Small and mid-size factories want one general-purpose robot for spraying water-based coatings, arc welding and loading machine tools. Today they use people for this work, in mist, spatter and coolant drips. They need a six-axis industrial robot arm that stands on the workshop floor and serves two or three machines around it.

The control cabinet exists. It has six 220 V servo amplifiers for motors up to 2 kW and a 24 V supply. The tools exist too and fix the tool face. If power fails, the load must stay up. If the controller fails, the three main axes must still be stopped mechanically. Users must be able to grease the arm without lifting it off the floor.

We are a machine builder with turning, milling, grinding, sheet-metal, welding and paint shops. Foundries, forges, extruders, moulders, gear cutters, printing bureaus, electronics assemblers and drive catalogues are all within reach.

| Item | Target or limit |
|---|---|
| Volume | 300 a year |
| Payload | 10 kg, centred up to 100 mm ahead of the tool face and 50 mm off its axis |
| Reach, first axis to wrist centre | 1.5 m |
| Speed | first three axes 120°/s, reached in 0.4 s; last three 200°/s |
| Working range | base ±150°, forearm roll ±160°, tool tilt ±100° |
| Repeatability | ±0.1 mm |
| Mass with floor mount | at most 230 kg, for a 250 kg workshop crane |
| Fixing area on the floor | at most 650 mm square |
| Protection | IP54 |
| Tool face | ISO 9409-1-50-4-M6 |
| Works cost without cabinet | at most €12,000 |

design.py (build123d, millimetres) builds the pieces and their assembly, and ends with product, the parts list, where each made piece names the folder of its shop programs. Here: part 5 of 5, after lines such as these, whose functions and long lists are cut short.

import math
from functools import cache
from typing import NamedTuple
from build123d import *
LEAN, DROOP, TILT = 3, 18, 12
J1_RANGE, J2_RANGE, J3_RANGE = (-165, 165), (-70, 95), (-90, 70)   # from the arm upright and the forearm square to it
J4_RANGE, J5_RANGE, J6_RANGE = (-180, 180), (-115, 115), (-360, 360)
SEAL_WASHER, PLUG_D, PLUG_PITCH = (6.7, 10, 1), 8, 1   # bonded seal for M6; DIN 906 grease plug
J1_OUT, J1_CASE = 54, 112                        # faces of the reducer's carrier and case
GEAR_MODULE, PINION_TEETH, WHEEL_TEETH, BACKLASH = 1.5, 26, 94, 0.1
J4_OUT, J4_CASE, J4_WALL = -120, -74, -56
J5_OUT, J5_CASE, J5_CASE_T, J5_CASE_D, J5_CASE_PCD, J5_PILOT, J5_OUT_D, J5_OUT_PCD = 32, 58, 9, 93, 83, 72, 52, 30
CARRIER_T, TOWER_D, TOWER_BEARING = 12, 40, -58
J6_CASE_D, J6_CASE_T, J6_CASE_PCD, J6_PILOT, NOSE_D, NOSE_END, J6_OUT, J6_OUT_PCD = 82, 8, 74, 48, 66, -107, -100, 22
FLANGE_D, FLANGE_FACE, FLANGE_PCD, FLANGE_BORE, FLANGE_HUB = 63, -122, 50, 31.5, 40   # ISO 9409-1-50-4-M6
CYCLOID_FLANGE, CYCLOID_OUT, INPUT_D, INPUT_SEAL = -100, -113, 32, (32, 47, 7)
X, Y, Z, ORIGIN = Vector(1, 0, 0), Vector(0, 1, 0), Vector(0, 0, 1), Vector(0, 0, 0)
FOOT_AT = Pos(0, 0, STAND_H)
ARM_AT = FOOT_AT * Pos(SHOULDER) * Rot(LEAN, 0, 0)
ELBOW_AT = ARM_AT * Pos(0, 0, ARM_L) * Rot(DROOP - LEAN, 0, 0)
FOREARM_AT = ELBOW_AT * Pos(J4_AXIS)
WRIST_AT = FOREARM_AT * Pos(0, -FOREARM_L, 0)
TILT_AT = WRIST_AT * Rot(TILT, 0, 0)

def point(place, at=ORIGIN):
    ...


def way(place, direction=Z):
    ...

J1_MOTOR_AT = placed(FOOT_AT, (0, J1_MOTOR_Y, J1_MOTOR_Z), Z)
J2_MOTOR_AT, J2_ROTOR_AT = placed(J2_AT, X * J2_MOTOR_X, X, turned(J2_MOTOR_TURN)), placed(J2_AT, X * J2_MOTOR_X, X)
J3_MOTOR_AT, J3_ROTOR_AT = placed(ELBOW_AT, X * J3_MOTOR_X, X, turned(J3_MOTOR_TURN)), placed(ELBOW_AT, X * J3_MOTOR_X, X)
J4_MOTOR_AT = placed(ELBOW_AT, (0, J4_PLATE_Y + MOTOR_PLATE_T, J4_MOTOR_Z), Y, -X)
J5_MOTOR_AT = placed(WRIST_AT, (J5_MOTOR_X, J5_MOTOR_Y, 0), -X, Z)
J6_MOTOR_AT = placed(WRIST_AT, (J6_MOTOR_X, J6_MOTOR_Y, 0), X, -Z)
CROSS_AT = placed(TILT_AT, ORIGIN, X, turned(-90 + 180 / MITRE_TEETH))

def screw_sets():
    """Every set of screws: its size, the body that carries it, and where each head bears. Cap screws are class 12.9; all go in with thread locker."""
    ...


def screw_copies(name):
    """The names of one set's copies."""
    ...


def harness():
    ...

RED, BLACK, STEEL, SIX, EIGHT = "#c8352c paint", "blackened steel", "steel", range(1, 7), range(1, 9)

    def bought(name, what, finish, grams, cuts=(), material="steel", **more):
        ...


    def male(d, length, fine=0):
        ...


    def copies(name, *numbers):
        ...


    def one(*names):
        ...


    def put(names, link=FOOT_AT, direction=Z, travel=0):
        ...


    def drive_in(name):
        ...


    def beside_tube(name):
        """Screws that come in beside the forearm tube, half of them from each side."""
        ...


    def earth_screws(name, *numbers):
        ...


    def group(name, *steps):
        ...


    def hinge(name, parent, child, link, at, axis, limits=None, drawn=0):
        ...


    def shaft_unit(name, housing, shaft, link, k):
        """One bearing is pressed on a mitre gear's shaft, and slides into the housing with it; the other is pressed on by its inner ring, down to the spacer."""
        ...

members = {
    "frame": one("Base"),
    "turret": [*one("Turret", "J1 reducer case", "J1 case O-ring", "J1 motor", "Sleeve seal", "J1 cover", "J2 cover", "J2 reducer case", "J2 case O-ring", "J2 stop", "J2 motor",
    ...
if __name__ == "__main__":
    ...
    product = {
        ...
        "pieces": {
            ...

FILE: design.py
            **bought("Grease plug", "taper plug DIN 906 M8x1", BLACK, 2, threads=male(PLUG_D, 8, PLUG_PITCH)),   # its taper is left off
        },
        "bodies": {body: [*names, *(copy for name, s in screw_sets().items() if s.body == body for copy in screw_copies(name))] for body, names in members.items()},
        "joins": [
            *([leg, plate, "weld"] for leg in copies("Stand leg", 1, 2, 3, 4) for plate in one("Stand foot", "Stand top")),   # MIG fillets
            *([name, "Connector plate-1", "press"] for name in copies("Standoff", 1, 2, 3, 4)),
            *([f"Cable grommet-{k}", f"Conduit fitting-{k}", "press"] for k in (1, 2)),
            *([f"Diamond pin 8-{k}", "Base-1" if k == 1 else "Lower arm-1", "press"] for k in (1, 2, 3)),
            *([name, "Tilt housing-1", "press"] for name in copies("Diamond pin 6", 1, 2)),
            *([f"Dowel 5x12-{k}", f"{name}-1", "press"] for k, name in enumerate(("J4 output ring", "Wrist fork", "J4 output ring", "Tool flange"), 1)),
            *([f"Stop dowel-{k}", "J2 stop-1" if k < 3 else "J3 stop-1", "press"] for k in (1, 2, 3, 4)),
            ["J1 stop pin-1", "Base-1", "press"],
            *([name, "Tilt housing-1", "press"] for name in copies("J5 stop pad", 1, 2)),
            *([name, "Cable sleeve-1", "press"] for name in copies("Edge bush", 1, 2)),
            ["Earth lead bush-1", "Lead bracket-1", "snap"],
            ["Sleeve seal-1", "Turret-1", "press"], ["Input seal-1", "Turret-1", "press"], ["Input seal-2", "Elbow-1", "press"],
            ["J4 bearing inner-1", "J4 output ring-1", "press"], ["J5 bearing inner-1", "Trunnion-1", "press"],
            *([f"Shaft bearing inner-{k}", "Cross shaft-1" if k < 3 else "J6 shaft-1", "press"] for k in (1, 2, 3, 4)),
        ],
        # The ranges are the controller's. J1, J2, J3 and J5 meet padded stops 2 to 3 degrees beyond them; J4 and J6 turn a full circle or more, and have none.
        "joints": [
            hinge("J1", "frame", "turret", FOOT_AT, Z * J1_CASE, Z, J1_RANGE),
            hinge("J2", "turret", "lower arm", ARM_AT, X * CYCLOID_FLANGE, X, J2_RANGE, LEAN),
            hinge("J3", "lower arm", "elbow", ELBOW_AT, X * CYCLOID_FLANGE, X, J3_RANGE, DROOP - LEAN),
            hinge("J4", "elbow", "forearm", FOREARM_AT, Y * (J4_CASE - 10), Y, J4_RANGE),
            hinge("J5", "forearm", "tilt", WRIST_AT, ORIGIN, X, J5_RANGE, 90 + TILT),
            hinge("J6", "tilt", "flange", TILT_AT, Z * J6_OUT, Z, J6_RANGE),
            hinge("J1 centre gear", "turret", "J1 centre gear", FOOT_AT, Z * J1_CASE, Z),
            hinge("J1 rotor", "turret", "J1 rotor", J1_MOTOR_AT, ORIGIN, Z),
            hinge("J2 rotor", "turret", "J2 rotor", J2_MOTOR_AT, ORIGIN, Z),
            hinge("J3 rotor", "elbow", "J3 rotor", J3_MOTOR_AT, ORIGIN, Z),
            hinge("J4 input", "elbow", "J4 input", FOREARM_AT, Y * J4_CASE, Y),
            hinge("J4 rotor", "elbow", "J4 rotor", J4_MOTOR_AT, ORIGIN, Z),
            hinge("J5 input", "forearm", "J5 input", WRIST_AT, X * (J5_CASE + J5_CASE_T), X),
            hinge("J5 rotor", "forearm", "J5 rotor", J5_MOTOR_AT, ORIGIN, -Z),
            hinge("J6 input", "tilt", "J6 input", TILT_AT, Z * TOWER_BEARING, Z),
            hinge("J6 cross shaft", "tilt", "J6 cross shaft", TILT_AT, X * TOWER_BEARING, X),
            hinge("J6 rotor", "forearm", "J6 rotor", J6_MOTOR_AT, ORIGIN, Z),
        ],
        "couples": [
            {"follows": "J1 centre gear", "drive": "J1", "ratio": -32.54, "between": one("J1 reducer input", "J1 reducer carrier"), "unit": True},
            {"follows": "J1 rotor", "drive": "J1 centre gear", "ratio": -WHEEL_TEETH / PINION_TEETH, "between": one("J1 pinion", "J1 centre gear")},
            {"follows": "J2 rotor", "drive": "J2", "ratio": 125, "between": one("J2 input gear", "J2 reducer carrier"), "unit": True},
            {"follows": "J3 rotor", "drive": "J3", "ratio": -126, "between": one("J3 input gear", "J3 reducer carrier"), "unit": True},
            {"follows": "J4 input", "drive": "J4", "ratio": -50, "between": one("J4 wave generator", "J4 reducer output"), "unit": True},
            {"follows": "J4 rotor", "drive": "J4 input", "between": one("Plain pulley 11", "J4 pulley"), "belt": "J4 belt-1"},
            {"follows": "J5 input", "drive": "J5", "ratio": -80, "between": one("J5 wave generator", "J5 reducer output"), "unit": True},
            {"follows": "J5 rotor", "drive": "J5 input", "between": ["Pulley 11-1", "Plain pulley 11-2"], "belt": "J5 belt-1"},
            {"follows": "J6 input", "drive": "J6", "ratio": -50, "between": one("J6 wave generator", "J6 reducer output"), "unit": True},
            {"follows": "J6 cross shaft", "drive": "J6 input", "ratio": -1, "between": copies("Mitre gear", 1, 2)},
            # Tilting J5 also turns the J6 motor by as much, which the controller allows for
            {"follows": "J6 rotor", "drive": "J6 cross shaft", "between": one("Pulley 8", "Plain pulley 10"), "belt": "J6 belt-1"},
        ],
        # Motor torque x ratio x 0.8 (cycloidal) or 0.7 (belt and strain wave), or the reducer's own rating where that is less.
        # Stretched level with full load, J2 holds 463 N m and J3 175; full speed in 0.3 s asks 640 of J1, 900 of J2 and 280 of J3.
        "drives": [
            {"joint": "J1", "by": one("J1 motor", "J1 rotor"), "rated": 440, "peak": 1225, "speed": 150, "brake": True},
            {"joint": "J2", "by": one("J2 motor", "J2 rotor"), "rated": 495, "peak": 1237, "speed": 144, "brake": True},
            {"joint": "J3", "by": one("J3 motor", "J3 rotor"), "rated": 240, "peak": 612, "speed": 142, "brake": True},
            {"joint": "J4", "by": one("Wrist motor", "Wrist rotor"), "rated": 35, "peak": 98, "speed": 225, "brake": True},
            {"joint": "J5", "by": ["Wrist motor-2", "Wrist rotor-2"], "rated": 34, "peak": 74, "speed": 225, "brake": True},
            {"joint": "J6", "by": one("J6 motor", "J6 rotor"), "rated": 11, "peak": 33, "speed": 360, "brake": True, "with": "J5"},
        ],
        "tools": [{"on": "Tool flange-1", "at": list(point(TILT_AT, Z * FLANGE_FACE)), "payload_kg": 10}],
        # The controller, six servo amplifiers, 24 V supply and two-channel stop circuit are in the cabinet, which is left out.
        # Its stop buttons open two contactors ahead of the amplifiers and drop the brakes.
        # The cabinet also holds the breaker and the fuses; each amplifier limits its current to its drive's peak torque.
        # Socket-1, power: 3 x 220 V from each amplifier, 24 V for each brake (3.1 A in all), and earth, in one lead to each motor:
        #   J1 8.2 A, and J2 8.8 A, both 22 A for seconds (1.5 mm2, three contacts a phase); J3 4.1 A, 10.5 A peak (0.75 mm2, two contacts);
        #   J4 and J5 1.5 A, 4.2 A peak, and J6 1.1 A, 3.3 A peak (0.3 mm2). With seven for the brakes, that is 40 of the 42 contacts.
        # Earth: green leads of 2.5 mm2 tie base, turret, elbow and wrist fork to Socket-1, on seats that are left bare; the lower arm carries
        #   only sheathed leads in a plastic conduit.
        # Signal socket-1, a size smaller so that the cables cannot be swapped: 5 V at 0.2 A and one RS-485 pair between each amplifier and its encoder, in one shielded lead to each motor.
        # Battery board: 3.4 V at 0.3 mA from a 3.6 V lithium cell, by the red lead to Signal socket-1, where it joins the six encoder leads.
        # All leads are robot cable for 360 degrees of twist a metre. They take J1's 165 degrees over 460 mm or more between the clamps of base and turret.
        # Those of J3 to J6 go on in the conduit. Those of J5 and J6 part at the lead bracket, so that the J4 belt and the forearm come off
        # without the harness, and take J4's 180 degrees over the 580 mm from there to the lead holder.
        # The service loops behind the connector plate and at the motors' plugs are left out
        "cables": harness(),
        "order": [   # the harness is pulled in before the saddles and covers go on; its grommets, clamp and holder close round it then
            put(one("Stand foot")), put(copies("Stand leg", 1, 2, 3, 4), travel=20), put(one("Stand top"), travel=20), put(copies("Floor anchor", 1, 2, 3, 4), travel=20),
            group("J1 reducer", put(one("J1 reducer case", "J1 reducer carrier", "J1 reducer input")), put(one("J1 case O-ring"), travel=40), put(one("J1 carrier O-ring", "J1 inlet O-ring"), FOOT_AT, -Z, 10),
                  put(one("J1 centre gear"), travel=20), drive_in("J1 wheel")),
            group("base", put(one("Base")), put(one("Diamond pin 8"), travel=90), put(one("J1 buffer"), travel=20), put(one("J1 stop pin"), travel=90)),
            group("sleeve", put(one("Cable sleeve")), put(one("Sleeve O-ring"), travel=160), put(one("Edge bush"), FOOT_AT, -Z, 15), put(["Edge bush-2"], travel=15)),
            group("slewing unit", put(one("Turret")), put(["@J1 reducer"], FOOT_AT, -Z, 70), drive_in("J1 case"), put(["@base"], FOOT_AT, -Z, 120), drive_in("J1 carrier"),
                  put(["@sleeve"], FOOT_AT, -Z, 200), drive_in("sleeve"), *earth_screws("earth", 1), drive_in("J1 inlet"),
                  put(one("Base cable clamp"), FOOT_AT, -Z, 50), drive_in("base clamp")),
            put(["@slewing unit"], travel=30), drive_in("stand"), put(one("Sleeve seal"), travel=120), drive_in("J1 grease"),
            *earth_screws("turret earth", 2, 3), put(one("Cable clamp"), travel=20), drive_in("loom clamp"),
            group("J1 motor", put(one("J1 motor", "J1 rotor")), put(one("J1 pinion"), FOOT_AT, -Z, 50), put(one("End washer"), FOOT_AT, -Z, 10), drive_in("J1 pinion")),
            put(["@J1 motor"], travel=170), drive_in("J1 motor"),
            put(one("Input seal"), FOOT_AT, -X, 120),
            # The input gears of J2 and J3 are screwed to their motors on the bench, and go in and out with them through the seals
            group("J2 reducer", put(one("J2 reducer case", "J2 reducer carrier", "J2 input gear")), put(one("J2 case O-ring"), FOOT_AT, X, 90), put(one("J2 carrier O-ring"), FOOT_AT, -X, 10)),
            *(group(name, put(one(name)), put(copies("Stop dowel", k, k + 1), FOOT_AT, X, 15)) for name, k in (("J2 stop", 1), ("J3 stop", 3))),
            put(["@J2 reducer"], FOOT_AT, -X, 130), drive_in("J2 case"), put(["@J2 stop"], FOOT_AT, -X, 30), drive_in("J2 stop"), drive_in("J2 grease"),
            put(one("J2 motor", "J2 rotor"), FOOT_AT, X, 180), drive_in("J2 motor"), put(one("Sealing washer"), FOOT_AT, -X, 50), drive_in("J2 input"),
            put(one("Conduit fitting"), FOOT_AT, -X, 20), put(one("Cable grommet"), FOOT_AT, -X, 35),
            group("lower arm", put(one("Lower arm")), put(copies("Diamond pin 8", 2, 3), FOOT_AT, X, 20), put(copies("Stop pad", 1, 2, 3, 4), FOOT_AT, X, 40), drive_in("J2 pads"), drive_in("J3 pads")),
            put(["@lower arm"], FOOT_AT, -X, 45), put(copies("Washer M10", *EIGHT), FOOT_AT, -X, 80), drive_in("J2 carrier"), drive_in("J2 inlet"),
            group("J3 reducer", put(one("J3 reducer case", "J3 reducer carrier", "J3 input gear")), put(one("J3 case O-ring"), FOOT_AT, X, 90), put(one("J3 carrier O-ring"), FOOT_AT, -X, 10)),
            group("J4 reducer", put(one("J4 reducer case", "J4 reducer output", "J4 wave generator")), put(one("J4 pulley"), ELBOW_AT, Y, 25), drive_in("J4 pulley")),
            group("J4 motor", put(one("Wrist motor", "Wrist rotor")), put(one("J4 motor plate"), ELBOW_AT, -Y, 35), drive_in("J4 motor"), put(one("Plain pulley 11"), ELBOW_AT, -Y, 25), drive_in("J4 motor pulley")),
            group("J4 ring", put(one("J4 output ring")), put(one("J4 bearing inner", "J4 bearing outer"), ELBOW_AT, Y, 25), put(["Dowel 5x12-3"], ELBOW_AT, Y, 15), put(one("Dowel 5x12"), ELBOW_AT, -Y, 15)),
            # The J4 belt is hung between its pulley's flanges while the box is empty; the motor's plain pulley then slides into it
            group("elbow", put(one("Elbow")), put(["Input seal-2"], FOOT_AT, -X, 120), put(["@J3 reducer"], FOOT_AT, -X, 130), drive_in("J3 case"), put(["@J3 stop"], FOOT_AT, -X, 30),
                  drive_in("J3 stop"), drive_in("J3 grease"), put(one("J3 motor", "J3 rotor"), FOOT_AT, X, 180), drive_in("J3 motor"), put(["Sealing washer-2"], FOOT_AT, -X, 50), drive_in("J3 input"),
                  put(["@J4 reducer"], ELBOW_AT, -Y, 110), drive_in("J4 case"), *earth_screws("elbow earth", 4, 5),
                  {"put": one("J4 belt"), "in_place": "threaded"}, {"put": ["@J4 motor"], "path": [list(way(ELBOW_AT, move)) for move in (Y * 20, Z * 45, Y * 180)]},
                  drive_in("J4 plate"), put(["Conduit fitting-2"], FOOT_AT, -X, 20), put(["Cable grommet-2"], FOOT_AT, -X, 35),
                  put(one("Cable guide"), ELBOW_AT, -Y, 110), put(["@J4 ring"], ELBOW_AT, -Y, 30), drive_in("J4 output"), drive_in("J4 grease")),
            put(["@elbow"], FOOT_AT, X, 45), put(copies("Washer M8", *EIGHT), FOOT_AT, -X, 80), drive_in("J3 carrier"), drive_in("J3 inlet"),
            group("J6 carrier", *shaft_unit("J6 gear", "J6 carrier-1", "J6 shaft-1", TILT_AT, 2), put(one("J6 carrier O-ring"), TILT_AT, Z, 55)),
            group("trunnion", *shaft_unit("cross gear", "Trunnion-1", "Cross shaft-1", CROSS_AT, 1), put(one("J5 bearing inner", "J5 bearing outer"), FOOT_AT, X, 50),
                  {"put": one("Trunnion O-ring"), "in_place": "opened"}, put(one("Plain pulley 10"), FOOT_AT, -X, 25), drive_in("J6 pulley")),
            group("tilt housing", put(one("Tilt housing")), put(copies("Diamond pin 6", 1, 2), FOOT_AT, X, 20), put(copies("J5 stop pad", 1, 2), FOOT_AT, -X, 15), drive_in("wrist grease")),
            group("tool flange", put(one("Tool flange")), put(["Dowel 5x12-4"], TILT_AT, Z, 15)),
            group("J5 reducer", put(one("J5 reducer case", "J5 reducer output", "J5 wave generator")), put(["Plain pulley 11-2"], FOOT_AT, X, 25), drive_in("J5 pulley")),
            group("J5 motor", put(["Wrist motor-2", "Wrist rotor-2"]), put(one("J5 motor plate"), FOOT_AT, X, 35), drive_in("J5 motor"), put(one("Pulley 11"), FOOT_AT, X, 25), drive_in("J5 motor pulley")),
            group("J6 motor", put(one("J6 motor", "J6 rotor")), put(one("J6 motor plate"), FOOT_AT, -X, 30), drive_in("J6 motor"), put(one("Pulley 8"), FOOT_AT, -X, 25), drive_in("J6 motor pulley")),
            # The J5 and J6 motors are plugged on the bench; their leads go in ahead of them and are drawn out through the collar.
            # Each belt is laid round the motor's flanged pulley, and pushed sideways onto the plain one.
            group("wrist", put(one("Wrist fork")), put(["Dowel 5x12-2"], WRIST_AT, Y, 15),
                  put(["@tilt housing"], WRIST_AT, -Y, 140), drive_in("J5 stop"), put(["@J5 reducer"], FOOT_AT, X, 60), drive_in("J5 case"),
                  put(copies("Washer M5", *SIX), FOOT_AT, -X, 110), drive_in("J5 output"),
                  put(["@trunnion"], FOOT_AT, -X, 80), drive_in("trunnion"), put(["@J6 carrier"], TILT_AT, -Z, 70), drive_in("J6 carrier"),
                  put(one("J6 wave generator"), TILT_AT, -Z, 20), put(one("J6 end washer"), TILT_AT, -Z, 10), drive_in("J6 wave"), put(one("J6 case O-ring"), TILT_AT, -Z, 30),
                  put(one("J6 reducer case", "J6 reducer output"), TILT_AT, -Z, 40), drive_in("J6 case"), put(["@tool flange"], TILT_AT, -Z, 20), drive_in("flange"),
                  put(["@J5 motor"], FOOT_AT, X, 140), {"put": one("J5 belt"), "in_place": "threaded"}, drive_in("J5 plate"),
                  put(["@J6 motor"], FOOT_AT, -X, 140), {"put": one("J6 belt"), "in_place": "threaded"}, drive_in("J6 plate"), drive_in("vent"),
                  *earth_screws("forearm earth", 6), put(one("Lead holder"), WRIST_AT, Y, 20)),
            group("lead bracket", put(one("Lead bracket")), put([*copies("Wrist connector", 1, 2), *copies("Encoder connector", 1, 2)], ELBOW_AT, Y, 40),
                  put([*copies("Ring nut M14", 1, 2), *copies("Ring nut M12", 1, 2)], ELBOW_AT, -Y, 35), put(one("Earth lead bush"), ELBOW_AT, -Y, 40)),
            put(["@lead bracket"], ELBOW_AT, Y, 140), drive_in("bracket"),
            # A long bit drives the ring screws through the collar's holes; the collar screws take a ball-end bit, 8 degrees off their axes
            put(one("Forearm tube"), ELBOW_AT, -Y, 20), *beside_tube("tube"), put(["@wrist"], ELBOW_AT, -Y, 20), *beside_tube("collar"),
            put(copies("Conduit saddle", 1, 2), FOOT_AT, -X, 60), drive_in("saddles"),
            group("connector plate", put(one("Connector plate")), put(copies("Standoff", 1, 2, 3, 4), FOOT_AT, Y, 15), put(one("Battery board"), FOOT_AT, -Y, 10), drive_in("board"),
                  put(one("Socket", "Plug"), FOOT_AT, Y, 40), put(one("Signal socket", "Signal plug"), FOOT_AT, Y, 40), drive_in("sockets")),
            put(["@connector plate"], FOOT_AT, Y, 40), drive_in("panel"),
            # The base, the arm's covers, the connector plate, the J1 to J3 motors and the J4 and J5 reducers go on with liquid gasket, which is not drawn
            put(one("Side cover"), FOOT_AT, X, 30), drive_in("J5 side"), put(["Side cover-2"], FOOT_AT, -X, 30), drive_in("J6 side"),
            put(one("Elbow lid"), ELBOW_AT, Y, 20), drive_in("lid"), put(one("J3 cover"), FOOT_AT, X, 60), drive_in("J3 cover"),
            put(one("J2 cover"), FOOT_AT, X, 110), drive_in("J2 cover"), put(one("J1 cover"), travel=100), drive_in("J1 cover"),
            group("stand cover", put(one("Stand cover")), put(one("Stand gasket"), travel=10)),
            {"put": ["@stand cover"], "path": [list(Z * -20), list(Y * -450)]}, drive_in("stand cover"),   # in between the front legs, then up
        ],
        "show": [
            {"move": {"J1": -40, "J2": 32, "J3": 8, "J5": -65, "J6": 40}, "seconds": 1.4},
            {"move": {"J2": 0, "J3": -15, "J5": -10}, "seconds": 1},
            {"move": {"J1": 130, "J2": 20, "J3": -38, "J4": 90, "J5": -97, "J6": -180}, "seconds": 2},
            {"move": {"J2": 40, "J3": -60, "J4": -95, "J5": -140, "J6": 190}, "seconds": 1.3},
            {"move": {"J1": 0, "J2": 0, "J3": 0, "J4": 0, "J5": 0, "J6": 0}, "seconds": 1.8},
        ],
        "carries": [{"on": one("Tool flange"), "newtons": 300}],   # the payload of 10 kg at 3 g
        "stands": False,
        "mounted": [*one("Stand foot"), *copies("Floor anchor", 1, 2, 3, 4)],
        "spec": {"grams": 158000 + 46000, "volts": 220,
                 "mates": [["Tool flange-1", "PCD 50"]]},
    }
